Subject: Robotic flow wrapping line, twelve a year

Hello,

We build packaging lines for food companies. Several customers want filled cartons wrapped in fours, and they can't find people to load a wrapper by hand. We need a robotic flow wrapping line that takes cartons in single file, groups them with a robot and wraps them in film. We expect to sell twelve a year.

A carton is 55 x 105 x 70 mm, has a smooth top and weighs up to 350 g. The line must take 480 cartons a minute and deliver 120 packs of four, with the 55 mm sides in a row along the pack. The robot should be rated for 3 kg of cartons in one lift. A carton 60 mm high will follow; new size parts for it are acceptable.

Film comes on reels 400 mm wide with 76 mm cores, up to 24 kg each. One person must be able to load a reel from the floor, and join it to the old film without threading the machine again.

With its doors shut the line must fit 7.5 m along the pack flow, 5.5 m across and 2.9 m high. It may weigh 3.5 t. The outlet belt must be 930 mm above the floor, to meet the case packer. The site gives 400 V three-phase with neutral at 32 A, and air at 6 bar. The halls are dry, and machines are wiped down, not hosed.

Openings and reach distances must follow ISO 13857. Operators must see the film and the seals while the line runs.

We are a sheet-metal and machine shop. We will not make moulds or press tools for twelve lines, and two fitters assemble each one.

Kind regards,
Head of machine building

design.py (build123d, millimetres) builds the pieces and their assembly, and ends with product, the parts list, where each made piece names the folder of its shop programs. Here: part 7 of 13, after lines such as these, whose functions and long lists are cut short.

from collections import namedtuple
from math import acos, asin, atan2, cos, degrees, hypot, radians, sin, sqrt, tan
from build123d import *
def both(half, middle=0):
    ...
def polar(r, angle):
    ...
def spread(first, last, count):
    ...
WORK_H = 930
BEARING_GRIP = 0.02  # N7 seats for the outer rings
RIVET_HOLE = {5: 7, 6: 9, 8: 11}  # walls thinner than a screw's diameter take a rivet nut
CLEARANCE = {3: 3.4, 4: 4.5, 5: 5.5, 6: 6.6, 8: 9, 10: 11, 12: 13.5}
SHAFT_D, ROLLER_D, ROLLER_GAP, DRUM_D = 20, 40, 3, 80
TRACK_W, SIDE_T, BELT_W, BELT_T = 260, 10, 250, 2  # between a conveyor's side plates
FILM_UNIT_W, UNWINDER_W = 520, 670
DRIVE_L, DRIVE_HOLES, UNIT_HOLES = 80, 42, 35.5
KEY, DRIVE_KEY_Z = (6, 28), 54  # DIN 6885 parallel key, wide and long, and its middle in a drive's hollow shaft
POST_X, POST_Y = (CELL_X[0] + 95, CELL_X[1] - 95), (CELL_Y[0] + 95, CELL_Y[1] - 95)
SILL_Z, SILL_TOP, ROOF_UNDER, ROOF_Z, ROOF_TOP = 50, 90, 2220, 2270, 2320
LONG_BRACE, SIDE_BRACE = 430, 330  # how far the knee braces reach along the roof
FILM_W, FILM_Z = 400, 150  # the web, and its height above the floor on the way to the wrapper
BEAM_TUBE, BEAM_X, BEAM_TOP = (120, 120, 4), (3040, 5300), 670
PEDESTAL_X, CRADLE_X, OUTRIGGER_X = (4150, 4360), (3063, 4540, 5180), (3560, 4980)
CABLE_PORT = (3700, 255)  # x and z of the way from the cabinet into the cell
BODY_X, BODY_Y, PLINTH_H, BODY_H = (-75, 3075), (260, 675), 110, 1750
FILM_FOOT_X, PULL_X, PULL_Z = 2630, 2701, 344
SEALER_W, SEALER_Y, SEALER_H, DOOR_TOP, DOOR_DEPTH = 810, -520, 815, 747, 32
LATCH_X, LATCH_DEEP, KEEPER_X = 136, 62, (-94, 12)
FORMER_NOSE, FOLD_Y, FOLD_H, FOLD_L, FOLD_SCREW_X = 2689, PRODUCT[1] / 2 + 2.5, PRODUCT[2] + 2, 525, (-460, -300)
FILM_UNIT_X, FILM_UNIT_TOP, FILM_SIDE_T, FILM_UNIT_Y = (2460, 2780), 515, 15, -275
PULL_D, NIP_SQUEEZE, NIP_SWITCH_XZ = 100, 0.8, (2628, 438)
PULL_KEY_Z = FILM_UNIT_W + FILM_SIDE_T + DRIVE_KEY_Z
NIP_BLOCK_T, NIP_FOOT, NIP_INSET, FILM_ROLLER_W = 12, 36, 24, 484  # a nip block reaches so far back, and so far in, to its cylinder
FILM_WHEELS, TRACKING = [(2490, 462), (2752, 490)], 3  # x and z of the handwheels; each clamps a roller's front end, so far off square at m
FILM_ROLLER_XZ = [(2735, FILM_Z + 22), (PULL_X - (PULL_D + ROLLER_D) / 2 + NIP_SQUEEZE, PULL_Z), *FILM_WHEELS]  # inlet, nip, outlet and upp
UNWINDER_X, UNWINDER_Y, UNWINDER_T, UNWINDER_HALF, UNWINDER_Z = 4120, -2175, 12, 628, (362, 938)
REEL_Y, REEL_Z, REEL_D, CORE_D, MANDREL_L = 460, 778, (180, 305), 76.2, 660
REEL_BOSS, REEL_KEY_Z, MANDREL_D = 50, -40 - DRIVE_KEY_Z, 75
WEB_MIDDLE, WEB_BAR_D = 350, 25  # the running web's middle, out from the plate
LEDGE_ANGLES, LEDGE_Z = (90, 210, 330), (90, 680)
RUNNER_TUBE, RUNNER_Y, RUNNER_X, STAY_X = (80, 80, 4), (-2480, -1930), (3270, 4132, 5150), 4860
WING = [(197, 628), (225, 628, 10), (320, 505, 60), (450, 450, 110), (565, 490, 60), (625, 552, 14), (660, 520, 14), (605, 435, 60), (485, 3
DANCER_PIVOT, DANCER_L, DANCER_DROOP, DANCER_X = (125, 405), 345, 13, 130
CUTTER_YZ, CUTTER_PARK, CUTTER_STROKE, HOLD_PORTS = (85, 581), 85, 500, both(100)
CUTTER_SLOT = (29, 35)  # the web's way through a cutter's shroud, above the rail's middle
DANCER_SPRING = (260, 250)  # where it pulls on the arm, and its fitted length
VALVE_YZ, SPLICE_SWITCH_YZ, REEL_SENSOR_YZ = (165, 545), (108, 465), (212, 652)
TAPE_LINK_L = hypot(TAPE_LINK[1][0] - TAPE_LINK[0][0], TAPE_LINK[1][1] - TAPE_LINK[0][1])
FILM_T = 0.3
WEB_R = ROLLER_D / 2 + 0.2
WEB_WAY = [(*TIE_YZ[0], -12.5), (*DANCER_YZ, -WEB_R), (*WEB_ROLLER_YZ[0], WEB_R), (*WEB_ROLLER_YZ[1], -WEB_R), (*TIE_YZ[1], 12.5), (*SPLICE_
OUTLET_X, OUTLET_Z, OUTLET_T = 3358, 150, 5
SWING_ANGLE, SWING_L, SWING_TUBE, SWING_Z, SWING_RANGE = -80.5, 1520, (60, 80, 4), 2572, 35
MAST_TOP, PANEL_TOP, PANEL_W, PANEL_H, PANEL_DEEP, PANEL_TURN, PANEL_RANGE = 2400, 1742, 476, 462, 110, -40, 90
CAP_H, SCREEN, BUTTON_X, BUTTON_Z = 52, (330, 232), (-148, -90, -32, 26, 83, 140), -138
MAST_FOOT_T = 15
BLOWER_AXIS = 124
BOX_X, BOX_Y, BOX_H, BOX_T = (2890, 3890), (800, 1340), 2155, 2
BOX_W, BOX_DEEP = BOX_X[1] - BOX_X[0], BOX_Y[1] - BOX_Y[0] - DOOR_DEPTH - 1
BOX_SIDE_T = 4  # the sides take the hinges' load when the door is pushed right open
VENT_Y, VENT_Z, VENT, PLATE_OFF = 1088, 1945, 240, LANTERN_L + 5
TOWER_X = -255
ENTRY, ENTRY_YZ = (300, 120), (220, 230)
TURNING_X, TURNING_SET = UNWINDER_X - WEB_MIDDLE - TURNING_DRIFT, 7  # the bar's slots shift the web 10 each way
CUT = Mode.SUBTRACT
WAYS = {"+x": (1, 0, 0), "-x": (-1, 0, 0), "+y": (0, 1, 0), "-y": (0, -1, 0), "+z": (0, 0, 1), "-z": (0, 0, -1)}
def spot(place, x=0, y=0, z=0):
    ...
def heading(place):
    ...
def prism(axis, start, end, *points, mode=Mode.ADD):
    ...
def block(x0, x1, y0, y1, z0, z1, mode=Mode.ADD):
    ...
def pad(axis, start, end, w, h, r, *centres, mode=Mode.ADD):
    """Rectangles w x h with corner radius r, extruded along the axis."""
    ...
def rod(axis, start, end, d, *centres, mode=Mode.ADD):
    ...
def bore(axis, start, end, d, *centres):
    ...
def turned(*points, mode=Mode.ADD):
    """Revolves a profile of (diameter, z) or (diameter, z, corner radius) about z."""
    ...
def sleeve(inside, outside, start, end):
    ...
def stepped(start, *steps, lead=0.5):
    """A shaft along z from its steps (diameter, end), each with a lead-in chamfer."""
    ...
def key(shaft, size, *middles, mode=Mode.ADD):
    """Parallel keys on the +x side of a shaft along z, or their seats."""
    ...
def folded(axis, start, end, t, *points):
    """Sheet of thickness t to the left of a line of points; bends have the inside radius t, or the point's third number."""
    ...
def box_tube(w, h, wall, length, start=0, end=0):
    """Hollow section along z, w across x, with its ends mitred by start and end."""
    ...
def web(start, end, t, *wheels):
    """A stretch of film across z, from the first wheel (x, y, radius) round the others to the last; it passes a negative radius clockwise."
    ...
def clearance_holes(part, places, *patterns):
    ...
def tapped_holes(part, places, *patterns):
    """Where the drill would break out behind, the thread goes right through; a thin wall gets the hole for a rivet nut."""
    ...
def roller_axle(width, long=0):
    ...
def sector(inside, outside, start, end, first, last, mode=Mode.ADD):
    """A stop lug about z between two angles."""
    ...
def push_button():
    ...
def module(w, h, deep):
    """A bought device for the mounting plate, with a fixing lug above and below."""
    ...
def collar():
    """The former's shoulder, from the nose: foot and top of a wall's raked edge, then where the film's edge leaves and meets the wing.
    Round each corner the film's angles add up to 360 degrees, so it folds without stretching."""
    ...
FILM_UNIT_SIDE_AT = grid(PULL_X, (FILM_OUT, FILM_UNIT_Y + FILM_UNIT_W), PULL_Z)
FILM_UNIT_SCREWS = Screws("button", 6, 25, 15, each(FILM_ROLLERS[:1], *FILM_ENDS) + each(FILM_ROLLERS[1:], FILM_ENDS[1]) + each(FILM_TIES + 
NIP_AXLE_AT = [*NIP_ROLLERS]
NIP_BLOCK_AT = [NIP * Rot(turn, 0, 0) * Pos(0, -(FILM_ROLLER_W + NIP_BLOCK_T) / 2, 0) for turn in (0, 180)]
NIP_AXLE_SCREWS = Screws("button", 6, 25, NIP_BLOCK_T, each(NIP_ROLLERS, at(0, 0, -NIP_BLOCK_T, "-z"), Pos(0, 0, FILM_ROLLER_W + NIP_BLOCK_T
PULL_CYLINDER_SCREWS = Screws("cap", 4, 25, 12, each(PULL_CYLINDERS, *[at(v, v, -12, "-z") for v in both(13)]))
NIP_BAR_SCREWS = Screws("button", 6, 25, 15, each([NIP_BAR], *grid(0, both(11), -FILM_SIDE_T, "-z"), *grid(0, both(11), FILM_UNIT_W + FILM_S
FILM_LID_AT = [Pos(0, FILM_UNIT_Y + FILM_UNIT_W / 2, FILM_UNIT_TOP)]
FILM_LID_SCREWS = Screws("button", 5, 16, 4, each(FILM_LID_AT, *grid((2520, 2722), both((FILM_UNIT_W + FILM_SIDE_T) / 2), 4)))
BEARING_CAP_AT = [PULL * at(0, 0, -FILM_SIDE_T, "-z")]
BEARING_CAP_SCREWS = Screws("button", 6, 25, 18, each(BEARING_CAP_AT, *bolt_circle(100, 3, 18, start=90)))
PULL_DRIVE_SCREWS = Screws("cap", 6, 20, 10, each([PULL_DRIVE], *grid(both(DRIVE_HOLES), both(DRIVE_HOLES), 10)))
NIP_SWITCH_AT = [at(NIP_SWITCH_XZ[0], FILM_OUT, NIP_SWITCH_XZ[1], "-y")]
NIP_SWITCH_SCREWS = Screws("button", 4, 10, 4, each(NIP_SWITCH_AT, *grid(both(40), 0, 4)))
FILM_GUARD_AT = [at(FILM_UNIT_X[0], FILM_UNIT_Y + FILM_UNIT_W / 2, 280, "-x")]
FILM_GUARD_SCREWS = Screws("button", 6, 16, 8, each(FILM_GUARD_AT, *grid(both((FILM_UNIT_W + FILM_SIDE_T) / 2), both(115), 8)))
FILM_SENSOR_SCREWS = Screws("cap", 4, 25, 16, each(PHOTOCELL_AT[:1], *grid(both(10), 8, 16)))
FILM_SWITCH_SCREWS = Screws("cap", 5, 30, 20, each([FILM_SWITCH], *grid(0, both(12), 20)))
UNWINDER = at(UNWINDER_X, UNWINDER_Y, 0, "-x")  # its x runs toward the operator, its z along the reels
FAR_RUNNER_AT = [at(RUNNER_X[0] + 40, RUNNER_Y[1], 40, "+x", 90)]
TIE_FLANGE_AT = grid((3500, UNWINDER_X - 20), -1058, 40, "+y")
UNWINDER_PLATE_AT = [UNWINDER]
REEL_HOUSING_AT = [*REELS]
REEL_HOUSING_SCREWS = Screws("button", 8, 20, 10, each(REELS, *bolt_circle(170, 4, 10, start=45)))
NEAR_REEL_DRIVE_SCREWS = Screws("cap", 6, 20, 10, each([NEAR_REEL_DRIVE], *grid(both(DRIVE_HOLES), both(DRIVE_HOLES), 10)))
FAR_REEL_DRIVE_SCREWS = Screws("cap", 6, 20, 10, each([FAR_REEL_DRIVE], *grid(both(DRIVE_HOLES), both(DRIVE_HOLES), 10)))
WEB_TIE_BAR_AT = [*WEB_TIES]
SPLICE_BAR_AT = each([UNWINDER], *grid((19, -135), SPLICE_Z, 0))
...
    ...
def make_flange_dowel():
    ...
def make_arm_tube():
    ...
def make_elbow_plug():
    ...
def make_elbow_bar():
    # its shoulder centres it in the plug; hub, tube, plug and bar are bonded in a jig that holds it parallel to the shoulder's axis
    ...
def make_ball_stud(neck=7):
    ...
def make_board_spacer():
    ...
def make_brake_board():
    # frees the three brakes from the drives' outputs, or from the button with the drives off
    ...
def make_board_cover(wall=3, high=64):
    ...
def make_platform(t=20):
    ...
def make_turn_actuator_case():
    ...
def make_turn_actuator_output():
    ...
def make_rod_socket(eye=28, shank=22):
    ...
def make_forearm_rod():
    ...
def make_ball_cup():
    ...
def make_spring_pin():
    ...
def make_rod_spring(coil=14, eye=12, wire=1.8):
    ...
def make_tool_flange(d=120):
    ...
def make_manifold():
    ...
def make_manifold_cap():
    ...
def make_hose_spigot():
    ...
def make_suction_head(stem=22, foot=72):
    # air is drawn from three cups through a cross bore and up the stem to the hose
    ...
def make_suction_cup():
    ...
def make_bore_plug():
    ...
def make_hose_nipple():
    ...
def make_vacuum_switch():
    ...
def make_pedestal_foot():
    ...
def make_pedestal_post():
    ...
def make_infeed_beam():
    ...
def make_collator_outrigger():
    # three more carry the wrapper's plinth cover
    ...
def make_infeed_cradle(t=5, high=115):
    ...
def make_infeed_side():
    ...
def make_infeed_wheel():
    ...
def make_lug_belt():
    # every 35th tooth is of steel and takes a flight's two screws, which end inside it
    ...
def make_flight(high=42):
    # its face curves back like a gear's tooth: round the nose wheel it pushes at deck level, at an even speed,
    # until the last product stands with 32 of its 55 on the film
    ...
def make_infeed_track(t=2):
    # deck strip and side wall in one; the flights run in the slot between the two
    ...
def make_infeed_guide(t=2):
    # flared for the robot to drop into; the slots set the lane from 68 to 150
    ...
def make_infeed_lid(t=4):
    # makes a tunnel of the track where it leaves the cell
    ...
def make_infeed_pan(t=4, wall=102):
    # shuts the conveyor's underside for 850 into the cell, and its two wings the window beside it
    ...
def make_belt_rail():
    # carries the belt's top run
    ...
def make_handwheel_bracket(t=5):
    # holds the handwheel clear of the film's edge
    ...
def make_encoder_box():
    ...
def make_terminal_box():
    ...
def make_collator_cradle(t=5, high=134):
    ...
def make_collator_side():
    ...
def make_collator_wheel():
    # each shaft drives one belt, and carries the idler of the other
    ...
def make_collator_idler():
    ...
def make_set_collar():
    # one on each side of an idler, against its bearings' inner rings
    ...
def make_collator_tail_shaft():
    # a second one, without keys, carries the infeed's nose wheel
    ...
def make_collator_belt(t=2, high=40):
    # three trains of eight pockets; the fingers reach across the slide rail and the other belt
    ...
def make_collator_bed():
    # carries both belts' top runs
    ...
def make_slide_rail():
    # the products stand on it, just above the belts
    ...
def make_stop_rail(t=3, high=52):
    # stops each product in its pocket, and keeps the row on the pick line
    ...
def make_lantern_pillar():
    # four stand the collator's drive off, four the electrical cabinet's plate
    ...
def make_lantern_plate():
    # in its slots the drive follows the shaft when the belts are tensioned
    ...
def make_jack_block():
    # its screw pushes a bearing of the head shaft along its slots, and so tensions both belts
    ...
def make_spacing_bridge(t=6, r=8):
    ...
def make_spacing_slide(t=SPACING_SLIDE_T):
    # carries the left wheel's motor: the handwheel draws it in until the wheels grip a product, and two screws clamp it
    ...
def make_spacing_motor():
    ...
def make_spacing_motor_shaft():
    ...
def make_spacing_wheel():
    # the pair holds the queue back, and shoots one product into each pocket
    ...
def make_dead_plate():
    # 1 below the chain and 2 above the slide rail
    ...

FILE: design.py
def make_film_unit_side():
    with BuildPart() as p:
        x0, x1, low, top = FILM_UNIT_X[0] - PULL_X, FILM_UNIT_X[1] - PULL_X, PLINTH_H - PULL_Z, FILM_UNIT_TOP - PULL_Z
        prism("y", 0, FILM_SIDE_T, (x0, low + 20), (x0 + 20, low), (x1 - 20, low), (x1, low + 20), (x1, top, 6), (x0, top, 6))
        bore("y", 0, FILM_SIDE_T, 34)
        bore("y", 0, FILM_SIDE_T, 18, (NIP_SWITCH_XZ[0] - PULL_X, NIP_SWITCH_XZ[1] - PULL_Z))
        for (x, z), reach in zip(FILM_WHEELS, (0, 90)):  # the upper roller's long slot also sets the film's length to the print mark
            pad("y", 0, FILM_SIDE_T, reach + 2 * TRACKING + 7, 7, 3.4, (x - PULL_X - reach / 2, z - PULL_Z), mode=CUT)
        pad("y", 0, FILM_SIDE_T, 44, 12, 5.5, (48, -107), mode=CUT)
        clearance_holes(p.part, FILM_UNIT_SIDE_AT, FILM_UNIT_SCREWS, NIP_BAR_SCREWS)
        tapped_holes(p.part, FILM_UNIT_SIDE_AT, BEARING_CAP_SCREWS, PULL_DRIVE_SCREWS, NIP_SWITCH_SCREWS, FILM_GUARD_SCREWS, FILM_LID_SCREWS)
    return p.part


def make_pull_shaft():
    with BuildPart() as p:
        stepped(-FILM_SIDE_T - 13, (SHAFT_D, FILM_UNIT_W + FILM_SIDE_T + DRIVE_L + 14))
        key(SHAFT_D, KEY, PULL_KEY_Z, mode=CUT)
    return p.part


def make_pull_roller():
    with BuildPart() as p:
        sleeve(SHAFT_D - 0.04, PULL_D, 10, FILM_UNIT_W - 10)
    return p.part


def make_nip_block():
    # two cylinders press the nip roller on the pull roller; the nip switch lifts it for threading
    with BuildPart() as p:
        half, heel, toe = NIP_BLOCK_T / 2, NIP_BLOCK_T - NIP_FOOT, NIP_INSET + 10
        prism("z", -13, 13, (12, -half, 2), (12, half), (heel, half, 3.5), (heel, toe, 2), (-NIP_FOOT, toe, 2), (-NIP_FOOT, -half, 4))
        bore("x", -NIP_FOOT, heel, 6, (NIP_INSET, 0))
        clearance_holes(p.part, NIP_BLOCK_AT, NIP_AXLE_SCREWS)
    return p.part


def make_nip_axle():
    with BuildPart() as p:
        roller_axle(FILM_ROLLER_W)
        tapped_holes(p.part, NIP_AXLE_AT, NIP_AXLE_SCREWS)
    return p.part


def make_bearing_cap(d=126):
    with BuildPart() as p:
        turned((43, 0), (d, 0), (d, 17), (d - 2, 18), (0, 18), (0, 14), (36, 14), (36, 12), (42, 12), (42, 0.5))
        clearance_holes(p.part, BEARING_CAP_AT, BEARING_CAP_SCREWS)
    return p.part


def make_nip_switch():
    with BuildPart() as p:
        pad("z", 0, 4, 96, 52, 3)
        rod("z", 4, 22, 16)
        clearance_holes(p.part, NIP_SWITCH_AT, NIP_SWITCH_SCREWS)
    return p.part


def make_film_guard():
    with BuildPart() as p:
        pad("z", 0, 8, FILM_UNIT_W + 2 * FILM_SIDE_T, 368, 8, (0, 49))
        clearance_holes(p.part, FILM_GUARD_AT, FILM_GUARD_SCREWS)
        tapped_holes(p.part, FILM_GUARD_AT, FILM_SENSOR_SCREWS, FILM_SWITCH_SCREWS)
    return p.part


def make_film_lid(t=4):
    # closes the top and the far side; the film comes in under its edge and leaves by the slot
    with BuildPart() as p:
        folded("y", *both(FILM_UNIT_W / 2 + FILM_SIDE_T), t, (FILM_UNIT_X[1] + t + 1, FILM_Z + 12 - FILM_UNIT_TOP), (FILM_UNIT_X[1] + t + 1, t), (FILM_UNIT_X[0] - 8, t))
        pad("z", 0, t, 10, FILM_W + 30, 4.5, (FILM_WHEELS[0][0] + 4, -FILM_UNIT_Y - FILM_UNIT_W / 2), mode=CUT)
        clearance_holes(p.part, FILM_LID_AT, FILM_LID_SCREWS)
    return p.part


# ---------------------------------------------------------------- Unwinder: two driven reels, a splicer between them and a sprung dancer under each


def make_near_runner():
    with BuildPart() as p:
        box_tube(*RUNNER_TUBE, RUNNER_X[1] - RUNNER_X[0], 30)
    return p.part


def make_far_runner():
    with BuildPart() as p:
        box_tube(*RUNNER_TUBE, RUNNER_X[2] - RUNNER_X[0] - 40, 30)
        tapped_holes(p.part, FAR_RUNNER_AT, OUTLET_POST_SCREWS)
    return p.part


def make_runner_cap():
    with BuildPart() as p:
        pad("z", -3, 0, 88, 79, 8)
    return p.part


def make_runner_tie():
    with BuildPart() as p:
        box_tube(*RUNNER_TUBE, RUNNER_Y[1] - RUNNER_Y[0] - 80)
    return p.part


def make_cell_tie():
    with BuildPart() as p:
        box_tube(*RUNNER_TUBE, -1058 - RUNNER_Y[1] - 40)
    return p.part


def make_tie_flange():
    with BuildPart() as p:
        pad("z", 0, 8, 80, 130, 5, (0, 25))
        clearance_holes(p.part, TIE_FLANGE_AT, CELL_TIE_SCREWS)
    return p.part


def make_unwinder_post():
    with BuildPart() as p:
        box_tube(*RUNNER_TUBE, UNWINDER_Z[0] - 20)
    return p.part


def make_unwinder_gusset():
    with BuildPart() as p:
        prism("y", -4, 4, (0, 0), (-150, 0), (-150, 15), (-15, 190), (0, 190))
    return p.part


def make_unwinder_plate():
    with BuildPart() as p:
        block(*both(UNWINDER_HALF), *UNWINDER_Z, -UNWINDER_T, 0)
        bore("z", -UNWINDER_T, 0, 131, (-REEL_Y, REEL_Z), (REEL_Y, REEL_Z))
        bore("z", -UNWINDER_T, 0, 8, REEL_SENSOR_YZ, (-REEL_SENSOR_YZ[0], REEL_SENSOR_YZ[1]))
        bore("z", -UNWINDER_T, 0, 34, DANCER_PIVOT, (-DANCER_PIVOT[0], DANCER_PIVOT[1]))
        bore("z", -UNWINDER_T, 0, 6, *[spot(UNWINDER.inverse() * hook, z=DANCER_SPRING[1])[:2] for hook in DANCER_HOOKS])
        clearance_holes(p.part, UNWINDER_PLATE_AT, WEB_REAR_SCREWS, EXIT_REAR_SCREWS, TAPE_REAR_SCREWS, CUTTER_SCREWS)
        tapped_holes(p.part, UNWINDER_PLATE_AT, REEL_HOUSING_SCREWS, DANCER_BEARING_SCREWS, DANCER_SENSOR_SCREWS, UNWINDER_COVER_SCREWS, UNWINDER_LID_SCREWS)
    return p.part


def make_reel_housing(disc=200, body=130, fit=72 - BEARING_GRIP):
    with BuildPart() as p:
        turned((73, -40), (body - 2, -40), (body, -39), (body, 0), (disc, 0), (disc, 10), (92, 10), (92, REEL_BOSS), (73, REEL_BOSS), (fit, REEL_BOSS - 0.5), (fit, REEL_BOSS - 17),
               (64, REEL_BOSS - 17), (64, -22), (fit, -22), (fit, -39.5))
        clearance_holes(p.part, REEL_HOUSING_AT, REEL_HOUSING_SCREWS)
        tapped_holes(p.part, REEL_HOUSING_AT, NEAR_REEL_DRIVE_SCREWS, FAR_REEL_DRIVE_SCREWS)
    return p.part


def make_reel_spindle():
    with BuildPart() as p:
        stepped(-54 - DRIVE_L, (SHAFT_D, -40), (35.01, REEL_BOSS), (42, REEL_BOSS + 100))
        fillet(p.edges().filter_by(GeomType.CIRCLE).filter_by_position(Axis.Z, REEL_BOSS - 0.1, REEL_BOSS + 0.1).sort_by(SortBy.RADIUS)[0], 0.8)
        key(SHAFT_D, KEY, REEL_KEY_Z, mode=CUT)
    return p.part


def make_reel_mandrel():
    # air, let in at the valve in its end cap, drives three ledges out into the core; vented, the reel slides on with 1.2 of play
    with BuildPart() as p:
        start, end = REEL_BOSS + 6, REEL_BOSS + 6 + MANDREL_L
        turned((41.96, start), (MANDREL_D, start), (MANDREL_D, end, 4), (16, end), (16, end - 8), (7, end - 8), (7, end - 2), (0, end - 2), (0, REEL_BOSS + 102), (41.96, REEL_BOSS + 102))
        with BuildSketch(Plane.XY.offset(LEDGE_Z[0])):
            with PolarLocations(MANDREL_D / 2, len(LEDGE_ANGLES), LEDGE_ANGLES[0]):
                Rectangle(16, 12)
        extrude(amount=LEDGE_Z[1] - LEDGE_Z[0], mode=CUT)
        bore("z", end - 3, end, 9, *[polar(25, angle) for angle in range(45, 360, 90)])
    return p.part


def make_mandrel_ledge():
    with BuildPart() as p:
        block(MANDREL_D / 2 - 8, CORE_D / 2 + 0.2, *both(6), *LEDGE_Z)
    return p.part


def make_white_reel(wide=290):
    with BuildPart() as p:
        sleeve(CORE_D, REEL_D[0], 185, 185 + wide)
    return p.part


def make_clear_reel():
    with BuildPart() as p:
        sleeve(CORE_D, REEL_D[1], *both(FILM_W / 2, WEB_MIDDLE))
    return p.part


def make_web_tie_bar():
    with BuildPart() as p:
        stepped(0, (WEB_BAR_D, UNWINDER_W))
        tapped_holes(p.part, WEB_TIE_BAR_AT, WEB_FRONT_SCREWS, WEB_REAR_SCREWS, OUTLET_BAR_SCREWS, TURNING_BAR_SCREWS)
    return p.part


def make_splice_bar():
    with BuildPart() as p:
        pad("z", 0, UNWINDER_W, 30, 50, 1)
        bore("x", *both(15), 5.8, *[(-10, UNWINDER_W / 2 + z) for z in HOLD_PORTS])  # vacuum holds the waiting end
        clearance_holes(p.part, SPLICE_BAR_AT, SPLICE_CYLINDER_SCREWS)
        tapped_holes(p.part, SPLICE_BAR_AT, WEB_FRONT_SCREWS, WEB_REAR_SCREWS, DIAGRAM_PLATE_SCREWS)
    return p.part


def make_splice_cylinder():
    with BuildPart() as p:
        pad("z", 0, 66, 90, 42, 4)
        bore("z", 10, 40, 25.1)
        bore("z", 40, 66, 12.1, (0, 0), (-22, 0), (22, 0))
        tapped_holes(p.part, SPLICE_CYLINDER_AT, SPLICE_CYLINDER_SCREWS)
    return p.part


def make_splice_piston():
    with BuildPart() as p:
        rod("z", 10, 20, 25)
        rod("z", 20, 68, 12)
        rod("z", 40.5, 68, 12, (-22, 0), (22, 0))
        pad("z", 68, 78, 90, 40, 4)
        tapped_holes(p.part, SPLICE_PISTON_AT, PRESS_BAR_SCREWS)
    return p.part


def make_press_bar():
    # one carries the splicer's pad, one the pull nip's cylinders
    with BuildPart() as p:
        pad("z", 78, 90, 520, 40, 4)
        bore("z", 78, 90, 5.8, *[(x, -10) for x in HOLD_PORTS])
        clearance_holes(p.part, PRESS_BAR_AT, PRESS_BAR_SCREWS, PULL_CYLINDER_SCREWS)
        tapped_holes(p.part, PRESS_BAR_AT, NIP_BAR_SCREWS)
    return p.part


def make_press_pad():
    with BuildPart() as p:
        block(-250, 250, -20, 0, 90, 110)
        bore("z", 90, 110, 5.8, *[(x, -10) for x in HOLD_PORTS])  # the far reel's end waits here, held by vacuum
    return p.part


def make_cutter_rail():
    # one under each web: it cuts the old one off its reel while the pad presses the splice
    with BuildPart() as p:
        pad("z", 0, UNWINDER_W, 25, 25, 2)
        rod("z", UNWINDER_W, UNWINDER_W + 8, 12)
        block(*both(4.1), -4.1, 13, CUTTER_PARK - 25, CUTTER_PARK + CUTTER_STROKE + 25, mode=CUT)
        start, end = CUTTER_PARK - 26, CUTTER_PARK + CUTTER_STROKE + 26
        pad("z", start - 25, end + 25, 32, 35, 3, (0, 29.5))  # the shroud: its slot, 6 wide, keeps fingers 15 from the blade
        block(*both(12.5), 12.5, 23, start, end, mode=CUT)
        block(*both(4.1), 0, 44, start + 1, end - 1, mode=CUT)
        block(*both(16), *CUTTER_SLOT, CUTTER_PARK + 25, CUTTER_PARK + CUTTER_STROKE, mode=CUT)
        tapped_holes(p.part, CUTTER_RAIL_AT, CUTTER_SCREWS)
    return p.part


def make_cutter_slide():
    with BuildPart() as p:
        block(*both(4), -4, 13, *both(25))
        block(*both(12), 12.7, 22, *both(25))
        prism("y", 22, 42, (0, -12), (0.4, -9), (0.4, 9), (0, 12), (-0.4, 9), (-0.4, -9))
    return p.part


def make_dancer_shaft():
    with BuildPart() as p:
        stepped(-DANCER_X - UNWINDER_T - 30, (SHAFT_D, UNWINDER_W - DANCER_X - 3), (12, UNWINDER_W + SIDE_T + 3 - DANCER_X))
    return p.part


def make_dancer_arm():
    with BuildPart() as p:
        pad("z", 0, SIDE_T, DANCER_L + 56, 56, 27, (DANCER_L / 2, 0))
        prism("z", 0, SIDE_T, *[(*spot(Rot(0, 0, 102), x, y)[:2], 5) for x, y in ((0, -8), (92, -8), (92, 8), (0, 8))])  # meets a tie bar when the film breaks
        bore("z", 0, SIDE_T, 19.97)
        bore("z", 0, SIDE_T, 6, (DANCER_SPRING[0], 0))
        clearance_holes(p.part, DANCER_ARM_AT, DANCER_ROLLER_SCREWS)
    return p.part


def make_spring_post():
    with BuildPart() as p:
        turned((0, -9), (6, -9), (6, 0), (8, 0), (8, 61), (15, 61), (15, 66), (0, 66))
    return p.part


def make_dancer_spring():
    with BuildPart() as p:
        sleeve(12.8, 16, 16, DANCER_SPRING[1] - 16)
        for z, side in ((0, 1), (DANCER_SPRING[1], -1)):
            prism("x", -0.8, 0.8, (-7.8, z + 18 * side), (-7.8, z - 5.6 * side, 5), (7, z - 5.6 * side), (7, z - 4 * side), (-6.2, z - 4 * side, 3.4), (-6.2, z + 18 * side))
    return p.part


def make_splicer_plate():
    with BuildPart() as p:
        pad("z", 0, SIDE_T, 390, 268, 22, (0, 494))
        bore("z", 0, SIDE_T, 16, DANCER_PIVOT, (-DANCER_PIVOT[0], DANCER_PIVOT[1]))
        bore("z", 0, SIDE_T, 12.2, SPLICE_SWITCH_YZ, CUTTER_YZ, (-CUTTER_YZ[0], CUTTER_YZ[1]))
        bore("z", 0, SIDE_T, 22, VALVE_YZ, (-VALVE_YZ[0], VALVE_YZ[1]))
        clearance_holes(p.part, SPLICER_PLATE_AT, WEB_FRONT_SCREWS, EXIT_FRONT_SCREWS, DIAGRAM_PLATE_SCREWS)
        tapped_holes(p.part, SPLICER_PLATE_AT, DIAGRAM_CORNER_SCREWS, LEVER_VALVE_SCREWS, SPLICE_SWITCH_SCREWS)
    return p.part


def make_wing_plate():
    with BuildPart() as p:
        prism("z", *both(SIDE_T / 2), *WING)
        clearance_holes(p.part, WING_PLATE_AT, WEB_FRONT_SCREWS, TAPE_FRONT_SCREWS)
    return p.part


def make_diagram_plate():
    with BuildPart() as p:
        pad("z", 0, 2, 232, 110, 4)
        clearance_holes(p.part, DIAGRAM_PLATE_AT, DIAGRAM_PLATE_SCREWS, DIAGRAM_CORNER_SCREWS)
    return p.part


def make_lever_valve():
    # each vents one side of the splicer's cylinder while film is threaded
    with BuildPart() as p:
        pad("z", 0, 4, 40, 64, 3)
        rod("z", 4, 30, 26)
        prism("x", -6, 6, (8, 28), (-4, 20), (-32, 62), (-22, 68))
        clearance_holes(p.part, LEVER_VALVE_AT, LEVER_VALVE_SCREWS)
    return p.part


def make_reel_sensor():
    with BuildPart() as p:
        stepped(-UNWINDER_T, (8, 0), (14, UNWINDER_W / 2))
        pad("x", -9, 9, 30, 30, 6, (0, UNWINDER_W / 2))
        rod("x", -30, 28, 18, (0, UNWINDER_W / 2))
        bore("z", -UNWINDER_T, UNWINDER_W / 2, 4.2)
    return p.part


def make_tape_link():
    with BuildPart() as p:
        pad("z", 0, SIDE_T, TAPE_LINK_L + 54, 32, 15, (TAPE_LINK_L / 2 + 11, 0))
        clearance_holes(p.part, TAPE_LINK_AT, TAPE_ROD_SCREWS)
        tapped_holes(p.part, TAPE_LINK_AT, TAPE_FRONT_SCREWS, TAPE_REAR_SCREWS)
    return p.part


def make_tape_rod():
    with BuildPart() as p:
        stepped(SIDE_T, (16, UNWINDER_W - SIDE_T))
        tapped_holes(p.part, TAPE_ROD_AT, TAPE_ROD_SCREWS)
    return p.part


def make_film_clip():
    with BuildPart() as p:
        sleeve(16, 34, -8, 8)
        block(-62, -12, -3, 3, -8, 8)
        rod("x", 12, 34, 12)
    return p.part


def make_unwinder_cover(t=2, deep=140):
    with BuildPart() as p:
        half, top = UNWINDER_HALF + t, UNWINDER_Z[1]
        folded("y", UNWINDER_Z[0], top - 1.5 * t, t, (-half, 0), (-half, -deep), (half, -deep), (half, 0))
        folded("x", *both(half - 2.5 * t), t, (top - 20, -deep), (top + t, -deep), (top + t, 0))
        block(*both(half), top, top + t, 2.5 * t - deep, 0)
        pad("z", -200, -100, 100, 300, 8, (UNWINDER_Y - RUNNER_Y[1], UNWINDER_Z[0]), mode=CUT)
        clearance_holes(p.part, UNWINDER_COVER_AT, UNWINDER_COVER_SCREWS, UNWINDER_LID_SCREWS, UNWINDER_STOP_SCREWS)
    return p.part

def make_unwinder_stop_base():
    with BuildPart() as p:
        pad("z", 0, 82, 105, 105, 8)
        turned((0, 82), (76, 82), (64, 122), (52, 122), (52, 100), (40, 100), (40, 126, 5), (0, 126))
        tapped_holes(p.part, UNWINDER_STOP_BASE_AT, UNWINDER_STOP_SCREWS)
    return p.part


def make_white_web():
    # its taped end waits on the splice bar; the running film takes the same way on the other side, and the pad presses it on
    with BuildPart() as p:
        web(185, 475, FILM_T, (REEL_Y, REEL_Z, REEL_D[0] / 2 + 0.2), *WEB_WAY)
    return p.part


def make_outlet_post(high=125, foot=40):
    with BuildPart() as p:
        folded("y", *both(30), OUTLET_T, (-OUTLET_T, high), (-OUTLET_T, 0, 7), (foot, 0))
        pad("x", -OUTLET_T, 0, 40, 2 * high, 4, *[(y, high + 16) for y in both(36)], mode=CUT)
        clearance_holes(p.part, OUTLET_POST_AT, OUTLET_BAR_SCREWS, OUTLET_POST_SCREWS)
    return p.part


# ---------------------------------------------------------------- Swing arm and operator panel


def make_mast_foot():
    # lies across the corner, on both roof rails
    with BuildPart() as p:
        prism("z", 0, MAST_FOOT_T, (-68, -105, 5), (110, -105, 5), (110, 68, 20), (68, 110, 20), (-68, 110, 5))
        clearance_holes(p.part, MAST_FOOT_AT, MAST_FOOT_SCREWS)
    return p.part


def make_mast():
    with BuildPart() as p:
        box_tube(120, 120, 5, MAST_TOP - ROOF_TOP - MAST_FOOT_T - 15)
        bore("x", 50, 60, 20, (0, 21))
    return p.part


def make_mast_head():
    with BuildPart() as p:
        pad("z", -15, 0, 165, 165, 20)
        bore("z", -15, 0, 50)
        tapped_holes(p.part, MAST_HEAD_AT, SWIVEL_SCREWS)
    return p.part


def make_swivel_base():
    with BuildPart() as p:
        pad("z", 0, 32, 165, 165, 20)
        rod("z", 32, 52, 124)
        rod("z", 52, 100, 80)
        sector(78, 104, 52, 62, SWING_ANGLE - 10, SWING_ANGLE + 10)
        bore("z", 0, 100, 50)
        clearance_holes(p.part, SWIVEL_BASE_AT, SWIVEL_SCREWS)
    return p.part


def make_swivel_elbow(low=MAST_TOP + 52.1 - SWING_Z):
    with BuildPart() as p:
        turned((0, low), (132, low), (132, low + 20), (126, low + 22), (132, low + 24), (132, low + 52, 10), (0, low + 52))
        prism("y", -37, 37, (-52, low + 50), (75, low + 50), (75, 47), (-52, 47, 85))
        bore("z", low, low + 48, 80.1)
        sector(70, 106, low, low + 11, -SWING_RANGE - 10, SWING_RANGE + 10, mode=CUT)
        pad("x", 25, 75, *SWING_TUBE[:2], 7, mode=CUT)
        block(-18, 25, -22, 22, low + 40, 14, mode=CUT)
        clearance_holes(p.part, SWIVEL_ELBOW_AT, SWING_ARM_SCREWS)
    return p.part


def make_swing_beam():
    with BuildPart() as p:
        box_tube(*SWING_TUBE, SWING_L - 70)
        tapped_holes(p.part, SWING_BEAM_AT, SWING_ARM_SCREWS)
    return p.part


def make_arm_elbow():
    with BuildPart() as p:
        prism("y", -37, 37, (-95, 47), (-95, -47), (-47, -47), (-47, -85), (47, -85), (47, 47, 85))
        pad("x", -95, -45, *SWING_TUBE[:2], 7, mode=CUT)
        pad("z", -85, -45, *SWING_TUBE[1::-1], 7, mode=CUT)
        block(-45, 14, -22, 22, -45, 14, mode=CUT)
        clearance_holes(p.part, ARM_ELBOW_AT, SWING_ARM_SCREWS)
    return p.part


def make_drop_tube():
    with BuildPart() as p:
        box_tube(*SWING_TUBE, SWING_Z - PANEL_TOP - 75)
        tapped_holes(p.part, DROP_TUBE_AT, SWING_ARM_SCREWS)
    return p.part


def make_coupling_head():
    with BuildPart() as p:
        turned((0, 12.1), (130, 12.1), (130, 42), (116, 68, 8), (0, 68))
        pad("z", 30, 68, *SWING_TUBE[1::-1], 7, mode=CUT)
        turned((0, 12), (70.1, 12), (70.1, 19.9), (84.1, 19.9), (84.1, 26.1), (44, 26.1), (44, 30), (0, 30), mode=CUT)
        sector(96, 116, 12, 19, PANEL_TURN - SWING_ANGLE - PANEL_RANGE - 10, PANEL_TURN - SWING_ANGLE + PANEL_RANGE + 10, mode=CUT)
        for side in (-1, 1):
            block(-14, 14, side * 37, side * 70, 40, 70, mode=CUT)
        clearance_holes(p.part, COUPLING_HEAD_AT, SWING_ARM_SCREWS)
    return p.part


def make_coupling_flange():
    with BuildPart() as p:
        turned((44, 0), (134, 0), (134, 12), (70, 12), (70, 20), (84, 20), (84, 26), (44, 26))
        sector(98, 114, 12, 18, -10, 10)
        tapped_holes(p.part, COUPLING_FLANGE_AT, PANEL_COUPLING_SCREWS)
    return p.part


def make_panel_cap(wall=6):
    with BuildPart() as p:
        pad("z", -CAP_H, 0, PANEL_W, PANEL_DEEP + 8, 8)
        pad("z", -CAP_H, -wall, PANEL_W - 36, PANEL_DEEP - 20, 12, mode=CUT)
        bore("z", -wall, 0, 44)
        clearance_holes(p.part, PANEL_CAP_AT, PANEL_COUPLING_SCREWS, PANEL_CAP_SCREWS)
    return p.part


def make_panel_side():
    with BuildPart() as p:
        pad("z", 0, PANEL_H - 2 * CAP_H, 16, PANEL_DEEP - 6, 2)
        tapped_holes(p.part, PANEL_SIDE_AT, PANEL_CAP_SCREWS, PANEL_PLATE_SCREWS)
    return p.part


def make_panel_front():
    with BuildPart() as p:
        pad("z", -3, 0, PANEL_W - 6, PANEL_H - 2 * CAP_H - 1, 2)
        pad("z", -3, 0, SCREEN[0] - 20, SCREEN[1] - 20, 2, (0, 50), mode=CUT)
        bore("z", -3, 0, 22.5, *[(x, BUTTON_Z) for x in BUTTON_X])
        clearance_holes(p.part, PANEL_FRONT_AT, TOUCH_PANEL_SCREWS, PANEL_PLATE_SCREWS)
    return p.part


def make_touch_panel():
    with BuildPart() as p:
        pad("z", -60, 0, SCREEN[0] - 20.2, SCREEN[1] - 20.2, 2)
        pad("z", 0, 9, *SCREEN, 4)
        pad("z", 7, 9, SCREEN[0] - 50, SCREEN[1] - 58, 0, mode=CUT)
        tapped_holes(p.part, TOUCH_PANEL_AT, TOUCH_PANEL_SCREWS)
    return p.part


def make_touch_screen():
    with BuildPart() as p:
        pad("z", 7, 9, SCREEN[0] - 54, SCREEN[1] - 62, 0)
    return p.part


def make_green_button():
    with BuildPart() as p:
        push_button()
    return p.part


def make_selector_switch():
    with BuildPart() as p:
        push_button()
        pad("z", 8, 26, 8, 28, 3)
    return p.part


def make_panel_back():
    with BuildPart() as p:
        pad("z", -3, 0, PANEL_W - 6, PANEL_H - 2 * CAP_H - 1, 2)
        clearance_holes(p.part, PANEL_BACK_AT, PANEL_PLATE_SCREWS)
    return p.part


# ---------------------------------------------------------------- Blower and camera


def make_blower():
    with BuildPart() as p:
        pad("z", 0, 10, 220, 260, 10)
        rod("z", 10, 36, 24, *[(x, y) for x in both(96) for y in both(112)])
        block(-80, 100, -60, 60, 10, 60)
        rod("x", -230, 100, 160, (0, BLOWER_AXIS))
        with BuildSketch(Plane((-220, 0, BLOWER_AXIS), z_dir=(1, 0, 0))):
            with PolarLocations(84, 24):
                Rectangle(18, 5)
        extrude(amount=280)
        rod("x", -325, -220, 190, (0, BLOWER_AXIS))
        fillet(p.edges().sort_by(Axis.X)[0], 24)
        for k in range(-3, 4):
            pad("x", -325, -320, 2 * sqrt(66 ** 2 - (17 * k) ** 2), 8, 0, (0, BLOWER_AXIS + 17 * k), mode=CUT)
        pad("z", 200, 268, 200, 130, 12, (-80, 0))
        rod("x", 100, 210, 250, (0, 140))
        fillet(p.edges().sort_by(Axis.X)[-1], 40)
        rod("x", 120, 160, 30, *[(y, 140 + z) for y, z in [polar(128, angle) for angle in (30, 90, 150, 200, 340)]])
        rod("x", 40, 150, 110, (-140, 105))
        rod("x", 60, 150, 38, (125, 105))
        pad("x", -30, 70, 80, 90, 8, (135, 105))  # the valve
        rod("x", -280, 40, 90, (-140, 105))  # the silencer
        rod("x", -310, -280, 70, (-140, 105))
        bore("x", -310, -210, 56, (-140, 105))
        tapped_holes(p.part, BLOWER_AT, BLOWER_SCREWS)
    return p.part


def make_camera():
    with BuildPart() as p:
        pad("z", 0, 4, 70, 110, 4)
        pad("z", 4, 70, 70, 70, 6)
        rod("z", 70, 105, 40)
        clearance_holes(p.part, CAMERA_AT, CAMERA_SCREWS)
    return p.part


# ---------------------------------------------------------------- Electrical cabinet, behind the cell


def make_switch_cabinet_back():
    with BuildPart() as p:
        lip = BOX_DEEP + DOOR_DEPTH - BOX_T  # roof and floor reach into the door, to 1 from its skin
        folded("x", *both(BOX_W / 2 - BOX_SIDE_T), BOX_T, (lip, BOX_H - 30), (lip, BOX_H), (0, BOX_H), (0, 0), (lip, 0), (lip, 30))
        pad("y", 0, BOX_T, *ENTRY, 25, (CABLE_PORT[0] - sum(BOX_X) / 2, CABLE_PORT[1]), mode=CUT)
        bore("z", BOX_H - BOX_T, BOX_H, 14, (TOWER_X, PLATE_OFF + 15))
        clearance_holes(p.part, SWITCH_CABINET_BACK_AT, PLATE_SPACER_SCREWS, SIGNAL_TOWER_SCREWS)
    return p.part


def make_switch_cabinet_side():
    with BuildPart() as p:
        block(*both(BOX_SIDE_T / 2), 0, BOX_DEEP, 0, BOX_H)
        pad("x", *both(BOX_SIDE_T), VENT - 24, VENT - 24, 3, (VENT_Y - BOX_Y[0], VENT_Z), mode=CUT)
        pad("x", *both(BOX_SIDE_T), *ENTRY, 25, ENTRY_YZ, mode=CUT)
        tapped_holes(p.part, SWITCH_CABINET_SIDE_AT, BOX_HINGE_SCREWS)
    return p.part


def make_cable_entry():
    # each cable pierces a membrane, which closes round it
    with BuildPart() as p:
        pad("z", -BOX_SIDE_T, 0, ENTRY[0] + 1, ENTRY[1] + 1, 25.5)
        pad("z", 0, 6, ENTRY[0] + 20, ENTRY[1] + 20, 30)
        bore("z", 1 - BOX_SIDE_T, 6, 23, *[(x, y) for x in spread(-125, 125, 11) for y in (-28, 0, 28)])
    return p.part


def make_mounting_plate():
    with BuildPart() as p:
        pad("z", -3, 0, 950, 1700, 5, (0, 1260))
        pad("z", -3, 0, 224, 66, 5, (BOX_W / 2 - BOX_SIDE_T, BOX_H / 2 + 22), mode=CUT)  # passes the latch's keeper
        clearance_holes(p.part, MOUNTING_PLATE_AT, MOUNTING_PLATE_SCREWS)
        tapped_holes(p.part, MOUNTING_PLATE_AT, MODULE_SCREWS, CABINET_EARTH_SCREWS)
    return p.part


def make_servo_drive():
    with BuildPart() as p:
        module(70, 280, 220)
        clearance_holes(p.part, SERVO_DRIVE_AT, MODULE_SCREWS)
    return p.part


def make_motion_controller():
    with BuildPart() as p:
        module(320, 140, 130)
        clearance_holes(p.part, MOTION_CONTROLLER_AT, MODULE_SCREWS)
    return p.part


def make_safety_controller():
    with BuildPart() as p:
        module(90, 140, 120)
        clearance_holes(p.part, SAFETY_CONTROLLER_AT, MODULE_SCREWS)
    return p.part


def make_power_supply():
    with BuildPart() as p:
        module(130, 140, 130)
        clearance_holes(p.part, POWER_SUPPLY_AT, MODULE_SCREWS)
    return p.part


def make_contactor():
    with BuildPart() as p:
        module(46, 140, 110)
        clearance_holes(p.part, CONTACTOR_AT, MODULE_SCREWS)
    return p.part


def make_heater_relays():
    with BuildPart() as p:
        module(160, 140, 120)
        clearance_holes(p.part, HEATER_RELAYS_AT, MODULE_SCREWS)
    return p.part


def make_main_switch():
    # its square shaft enters the handle as the door shuts
    with BuildPart() as p:
        module(200, 140, 150)
        pad("z", 150, BOX_Y[1] - BOX_Y[0] - PLATE_OFF + 10, 10, 10, 1)
        clearance_holes(p.part, MAIN_SWITCH_AT, MODULE_SCREWS)
    return p.part


def make_isolator_handle():
    with BuildPart() as p:
        pad("z", 0, 14, 66, 66, 6)
        rod("z", 14, 22, 52)
        pad("z", 22, 46, 14, 64, 5)
        bore("x", *both(7), 8.5, (-20, 34), (0, 34), (20, 34))
        pad("z", 0, 12, 11.5, 11.5, 1, mode=CUT)
        clearance_holes(p.part, ISOLATOR_HANDLE_AT, ISOLATOR_SCREWS)
    return p.part


def make_valve_terminal():
    with BuildPart() as p:
        module(200, 140, 150)
        clearance_holes(p.part, VALVE_TERMINAL_AT, MODULE_SCREWS)
    return p.part


def make_filter_fan():
    with BuildPart() as p:
        pad("z", -80, 0, VENT - 23.96, VENT - 23.96, 3)
        pad("z", 0, 10, VENT, VENT, 5)
        pad("z", 2, 10, VENT - 50, 8, 0, *[(0, y) for y in spread(-96, 96, 13)], mode=CUT)
    return p.part


def make_signal_tower():
    with BuildPart() as p:
        turned((0, 0), (64, 0), (64, 8), (26, 10), (26, 62), (52, 80), (52, 100), (30, 100), (30, 228), (52, 228), (52, 280, 4), (0, 280))
        for z in (136, 182):
            rod("z", z, z + 10, 52)
        tapped_holes(p.part, SIGNAL_TOWER_AT, SIGNAL_TOWER_SCREWS)
    return p.part


def make_tower_lens():
    with BuildPart() as p:
        sleeve(30, 52, 0, 36)
    return p.part


def make_switch_cabinet_door():
    with BuildPart() as p:
        folded("y", -BOX_H / 2 - 2, BOX_H / 2 - 5, BOX_T, (BOX_W / 2, -DOOR_DEPTH), (BOX_W / 2, 0), (-BOX_W / 2, 0), (-BOX_W / 2, -DOOR_DEPTH))
        pad("z", -BOX_T, 0, 26, 50, 2, (BOX_W / 2 - BOX_SIDE_T + KEEPER_X[0], 0), mode=CUT)
        bore("z", -BOX_T, 0, 42, spot(SWITCH_CABINET_DOOR_AT[0].inverse() * ISOLATOR_HANDLE_AT[0])[:2])
        tapped_holes(p.part, SWITCH_CABINET_DOOR_AT, BOX_HINGE_SCREWS, CABINET_EARTH_SCREWS, ISOLATOR_SCREWS)
    return p.part


# ---------------------------------------------------------------- The film's way under the cell: a bar at 45 degrees turns it toward the wrapper


def make_turning_cradle(t=5, high=84):
    with BuildPart() as p:
        half = UNWINDER_W / 2 + t
        folded("x", *both(17), t, (-half, high), (-half, 0, 7), (half, 0, 7), (half, high))
        pad("y", *both(half), 2 * TURNING_SET + CLEARANCE[6], CLEARANCE[6], 3.2, (0, FILM_Z + 12 - SILL_TOP), mode=CUT)
        clearance_holes(p.part, TURNING_CRADLE_AT, TURNING_CRADLE_SCREWS)
    return p.part


def make_former_web(gap=0.6):
    with BuildPart() as p:
        web(*both(FILM_W / 2), FILM_T, (PULL_X, PULL_Z, -PULL_D / 2 - 0.2), (*FILM_ROLLER_XZ[3], WEB_R), (*FILM_ROLLER_XZ[2], -WEB_R), (FORMER_NOSE + gap - FILM_T, WORK_H + gap, FILM_T / 2))
        foot, head, heel, tip = (Vector(FORMER_NOSE + v.X + gap, WORK_H + v.Z + gap, v.Y - gap) for v in collar())
        end, eaves = FORMER_NOSE - FOLD_L, foot + (head - foot) * 0.95
        for side in (-1, 1):
            prism("x", tip.X - 5, foot.X + 5, (foot.Y + 0.2, side * foot.Z), (tip.Y - 0.3, side * (tip.Z + 1)), (foot.Y + 1, side * (tip.Z + 1)), mode=CUT)
            wing = Face(Wire.make_polygon([(v.X, v.Y, side * v.Z) for v in (foot, head, heel, tip)]))
            extrude(wing, amount=FILM_T / 2, both=True)
            prism("z", *both(FILM_T / 2, side * foot.Z), (end, foot.Y), (foot.X, foot.Y), (eaves.X, eaves.Y), (end, eaves.Y))
        block(end, foot.X + FILM_T, *both(FILM_T * 0.8, foot.Y), *both(foot.Z + FILM_T))
    return p.part


# ---------------------------------------------------------------- Earthing screws: mounting plate, cabinet door, wrapper, cell and supply conveyor


# ---------------------------------------------------------------- Leads


# ---------------------------------------------------------------- Rivet nuts


def make_rivet_nut_m5(d=5):
    with BuildPart() as p:
        sleeve(d, RIVET_HOLE[d], -2 * d, 0)
    return p.part


def make_rivet_nut_m6(d=6):
    with BuildPart() as p:
        sleeve(d, RIVET_HOLE[d], -2 * d, 0)
    return p.part


def make_rivet_nut_m8(d=8):
    with BuildPart() as p:
        sleeve(d, RIVET_HOLE[d], -2 * d, 0)
    return p.part


# ---------------------------------------------------------------- Words of the product


def copies(piece, first, last):
    return [f"{piece}-{k}" for k in range(first, last + 1)]


def joined(how, piece, other, *pairs):
    return [[f"{piece}-{a}", f"{other}-{b}", how] for a, b in pairs]


def hinge(name, place, on="frame", moves=None, **words):
    """A hinge about the z of that place."""
    return {"name": name, "type": "hinge", "on": on, "moves": moves or name, "at": spot(place), "axis": heading(place), **words}


def put(names, way, travel):
    return {"put": names, "from": list(WAYS[way]) if isinstance(way, str) else way, "travel": travel}


def belted(follows, drive, wheel, driver, by, **words):
    return {"follows": follows, "drive": drive, "between": [wheel, driver], "belt": by, **words}


def cable(d, finish, *way, bend=0):
    """A cable along corner points, each corner rounded; a name among them says which body carries the points after it."""
    body, corners, through = "frame", [], []
    for item in way:
        if isinstance(item, str):
            body = item
        else:
            corners.append((body, Vector(item)))
    for k, ((near, a), (far, b)) in enumerate(zip(corners, corners[1:])):
        along, first, last = (b - a).normalized(), k == 0, k == len(corners) - 2
        cut = min(bend or 6 * d, (b - a).length * (0.9 if first or last else 0.48))
        for on, point in ((near, a + along * cut * (not first)), (far, b - along * cut * (not last))):
            through.append([on, [round(v, 1) for v in point], [round(v, 3) for v in along]])
    return {"d": d, "finish": finish, "through": through}


def slack(d, finish, *points):
    """A hose or lead that hangs free through points (body, place, direction)."""
    return {"d": d, "finish": finish, "through": [[body, list(point), list(WAYS.get(way, way))] for body, point, way in points]}


def plug(drive, x=160, y=54, z=45):
    """The last stretch of a lead, into a servo motor's socket."""
    return spot(drive, x, y + 70, z), spot(drive, x, y, z)


def terminal(device, k, low, under=70):
    """Out of a device's underside in the electrical cabinet, and down in front of the others."""
    x, _, z = spot(device, 14 * (k % 3 - 1), -under)
    return (x, 975, z), (x, 975, z - 80), (x, 1112 + 8 * k, z - 80), (x, 1112 + 8 * k, low)


def to_cell(device, k, under=70):
    """From the cabinet through the cell's rear panel, in lane k."""
    x = CABLE_PORT[0] - 135 + 12.5 * k
    return *terminal(device, k, 390, under), (x, 1112 + 8 * k, CABLE_PORT[1]), (x, 590 - 11 * k, CABLE_PORT[1])


def to_roof(device, k, under=70):
    """On up the rear left post and its knee brace."""
    x, y = POST_X[0] + 70, 590 - 11 * k
    return *to_cell(device, k, under), (x, y, CABLE_PORT[1]), (x, y, ROOF_UNDER - LONG_BRACE - 30), (x + LONG_BRACE, y, ROOF_UNDER - 30)


def to_floor(device, k, under=70):
    """Or down in a loop to the cell's floor, and along it to the pedestal."""
    *way, (x, y, z) = to_cell(device, k, under)
    return *way, (x, y + 90, z), (x + 40, y - 60, SILL_TOP + 20), (PEDESTAL_X[0] - 110, y - 60, SILL_TOP + 20)


def along_beam(device, k):
    """Up the pedestal to the face of the infeed's beam."""
    *way, (x, y, _) = to_floor(device, k, 140)
    z = BEAM_TOP - 114 + 12 * (k % 4)
    return *way, (x + 13 * (k % 4), y, SILL_TOP + 20), (x + 13 * (k % 4), y, 500), (x + 13 * (k % 4), -70, 500), (x + 13 * (k % 4), -70, z)


def to_unwinder(device, k):
    """Out under the cell's front guard, along the floor."""
    x = 4005 - 7 * k
    return *to_floor(device, 20)[:-1], (x + 50, 310, SILL_TOP + 20), (x + 50, -130, SILL_TOP + 20), (x + 90, -200, SILL_TOP + 20), (x + 90, -350, SILL_TOP + 20), (x, -700, 40), (x, -1400, 40), (x, -1520, 120), (x + 60, -1520, 120)


def to_splicer(device, k):
    """And on behind the unwinder's post."""
    return *to_unwinder(device, k), (4132 + 7 * k, -1750, 140), (4132 + 7 * k, -2080, 140)


def to_wrapper(device, k, x, z, under=70):
    """Through the cabinet's side and the wrapper's rear panel, along the body's floor and up to (x, z)."""
    lane, y, low = 2785 - 12 * k, 600 - 12 * k, 205 + 14 * (k % 4)
    *way, (x0, y0, _) = terminal(device, k, 400, under)
    return *way, (x0, y0, 400), (x0, 940 + 9 * k, low), (lane, 940 + 9 * k, low), (lane, y, low), (x, y, low), (x, y, z)


if __name__ == "__main__":
    levelling_foot = make_levelling_foot()
    hinge_leaf = make_hinge_leaf()
    hinge_flap = make_hinge_flap()
    bearing_6001_outer = make_bearing_6001_outer()
    bearing_6001_inner = make_bearing_6001_inner()
    bearing_6002_outer = make_bearing_6002_outer()
    bearing_6002_inner = make_bearing_6002_inner()
    bearing_6004_outer = make_bearing_6004_outer()
    bearing_6004_inner = make_bearing_6004_inner()
    bearing_6207_outer = make_bearing_6207_outer()
    bearing_6207_inner = make_bearing_6207_inner()
    drive_case = make_drive_case()
    drive_output = make_drive_output()
    flange_bearing_housing = make_flange_bearing_housing()
    flange_bearing_insert = make_flange_bearing_insert()
    bearing_flange = make_bearing_flange()
    drum_shell = make_drum_shell()
    drum_hub = make_drum_hub()
    drive_shaft = make_drive_shaft()
    shaft_key = make_shaft_key()
    track_spacer = make_track_spacer()
    stand_off = make_stand_off()
    handwheel = make_handwheel()
    stop_button = make_stop_button()
    stop_collar = make_stop_collar()
    amber_button = make_amber_button()
    button_nut = make_button_nut()
    cam_lock = make_cam_lock()
    guard_switch = make_guard_switch()
    guard_magnet = make_guard_magnet()
    photocell = make_photocell()
    belt_roller_axle = make_belt_roller_axle()
    belt_roller = make_belt_roller()
    film_roller_axle = make_film_roller_axle()
    film_roller = make_film_roller()
    web_roller_axle = make_web_roller_axle()
    web_roller = make_web_roller()
    side_sill = make_side_sill()
    sill_boss = make_sill_boss()
    rear_sill = make_rear_sill()
    short_front_sill = make_short_front_sill()
    long_front_sill = make_long_front_sill()
    sleeper = make_sleeper()
    cell_post = make_cell_post()
    long_roof_rail = make_long_roof_rail()
    side_roof_rail = make_side_roof_rail()
    long_knee_brace = make_long_knee_brace()
    side_knee_brace = make_side_knee_brace()
    post_gusset = make_post_gusset()
    roof_beam = make_roof_beam()
    robot_pad = make_robot_pad()
    blower_pad = make_blower_pad()
    robot_base = make_robot_base()
    drive_bracket = make_drive_bracket()
    reducer_case = make_reducer_case()
    reducer_output = make_reducer_output()
    reducer_input = make_reducer_input()
    arm_buffer = make_arm_buffer()
    motor_housing = make_motor_housing()
    shoulder_stator = make_shoulder_stator()
    rotor_shaft = make_rotor_shaft()
    shoulder_rotor = make_shoulder_rotor()
    end_shield = make_end_shield()
    wave_spring = make_wave_spring()
    brake_body = make_brake_body()
    brake_disc = make_brake_disc()
    encoder_body = make_encoder_body()
    encoder_disc = make_encoder_disc()
    drive_cover = make_drive_cover()
    cover_insert = make_cover_insert()
    arm_hub = make_arm_hub()
    flange_dowel = make_flange_dowel()
    arm_tube = make_arm_tube()
    elbow_plug = make_elbow_plug()
    elbow_bar = make_elbow_bar()
    ball_stud = make_ball_stud()
    board_spacer = make_board_spacer()
    brake_board = make_brake_board()

    board_cover = make_board_cover()
    platform = make_platform()
    turn_actuator_case = make_turn_actuator_case()
    turn_actuator_output = make_turn_actuator_output()
    rod_socket = make_rod_socket()
    forearm_rod = make_forearm_rod()
    ball_cup = make_ball_cup()
    spring_pin = make_spring_pin()
    rod_spring = make_rod_spring()
    tool_flange = make_tool_flange()
    manifold = make_manifold()
    manifold_cap = make_manifold_cap()
    hose_spigot = make_hose_spigot()
    suction_head = make_suction_head()
    suction_cup = make_suction_cup()
    bore_plug = make_bore_plug()
    hose_nipple = make_hose_nipple()
    vacuum_switch = make_vacuum_switch()
    pedestal_foot = make_pedestal_foot()
    pedestal_post = make_pedestal_post()
    infeed_beam = make_infeed_beam()
    collator_outrigger = make_collator_outrigger()
    infeed_cradle = make_infeed_cradle()
    infeed_side = make_infeed_side()
    infeed_wheel = make_infeed_wheel()
    lug_belt = make_lug_belt()
    flight = make_flight()
    infeed_track = make_infeed_track()
    infeed_guide = make_infeed_guide()
    infeed_lid = make_infeed_lid()
    infeed_pan = make_infeed_pan()
    belt_rail = make_belt_rail()
    handwheel_bracket = make_handwheel_bracket()
    encoder_box = make_encoder_box()
    terminal_box = make_terminal_box()
    collator_cradle = make_collator_cradle()
    collator_side = make_collator_side()
    collator_wheel = make_collator_wheel()
    collator_idler = make_collator_idler()
    set_collar = make_set_collar()
    collator_tail_shaft = make_collator_tail_shaft()
    collator_belt = make_collator_belt()
    collator_bed = make_collator_bed()
    slide_rail = make_slide_rail()
    stop_rail = make_stop_rail()
    lantern_pillar = make_lantern_pillar()
    lantern_plate = make_lantern_plate()
    jack_block = make_jack_block()
    spacing_bridge = make_spacing_bridge()
    spacing_slide = make_spacing_slide()
    spacing_motor = make_spacing_motor()
    spacing_motor_shaft = make_spacing_motor_shaft()
    spacing_wheel = make_spacing_wheel()
    dead_plate = make_dead_plate()
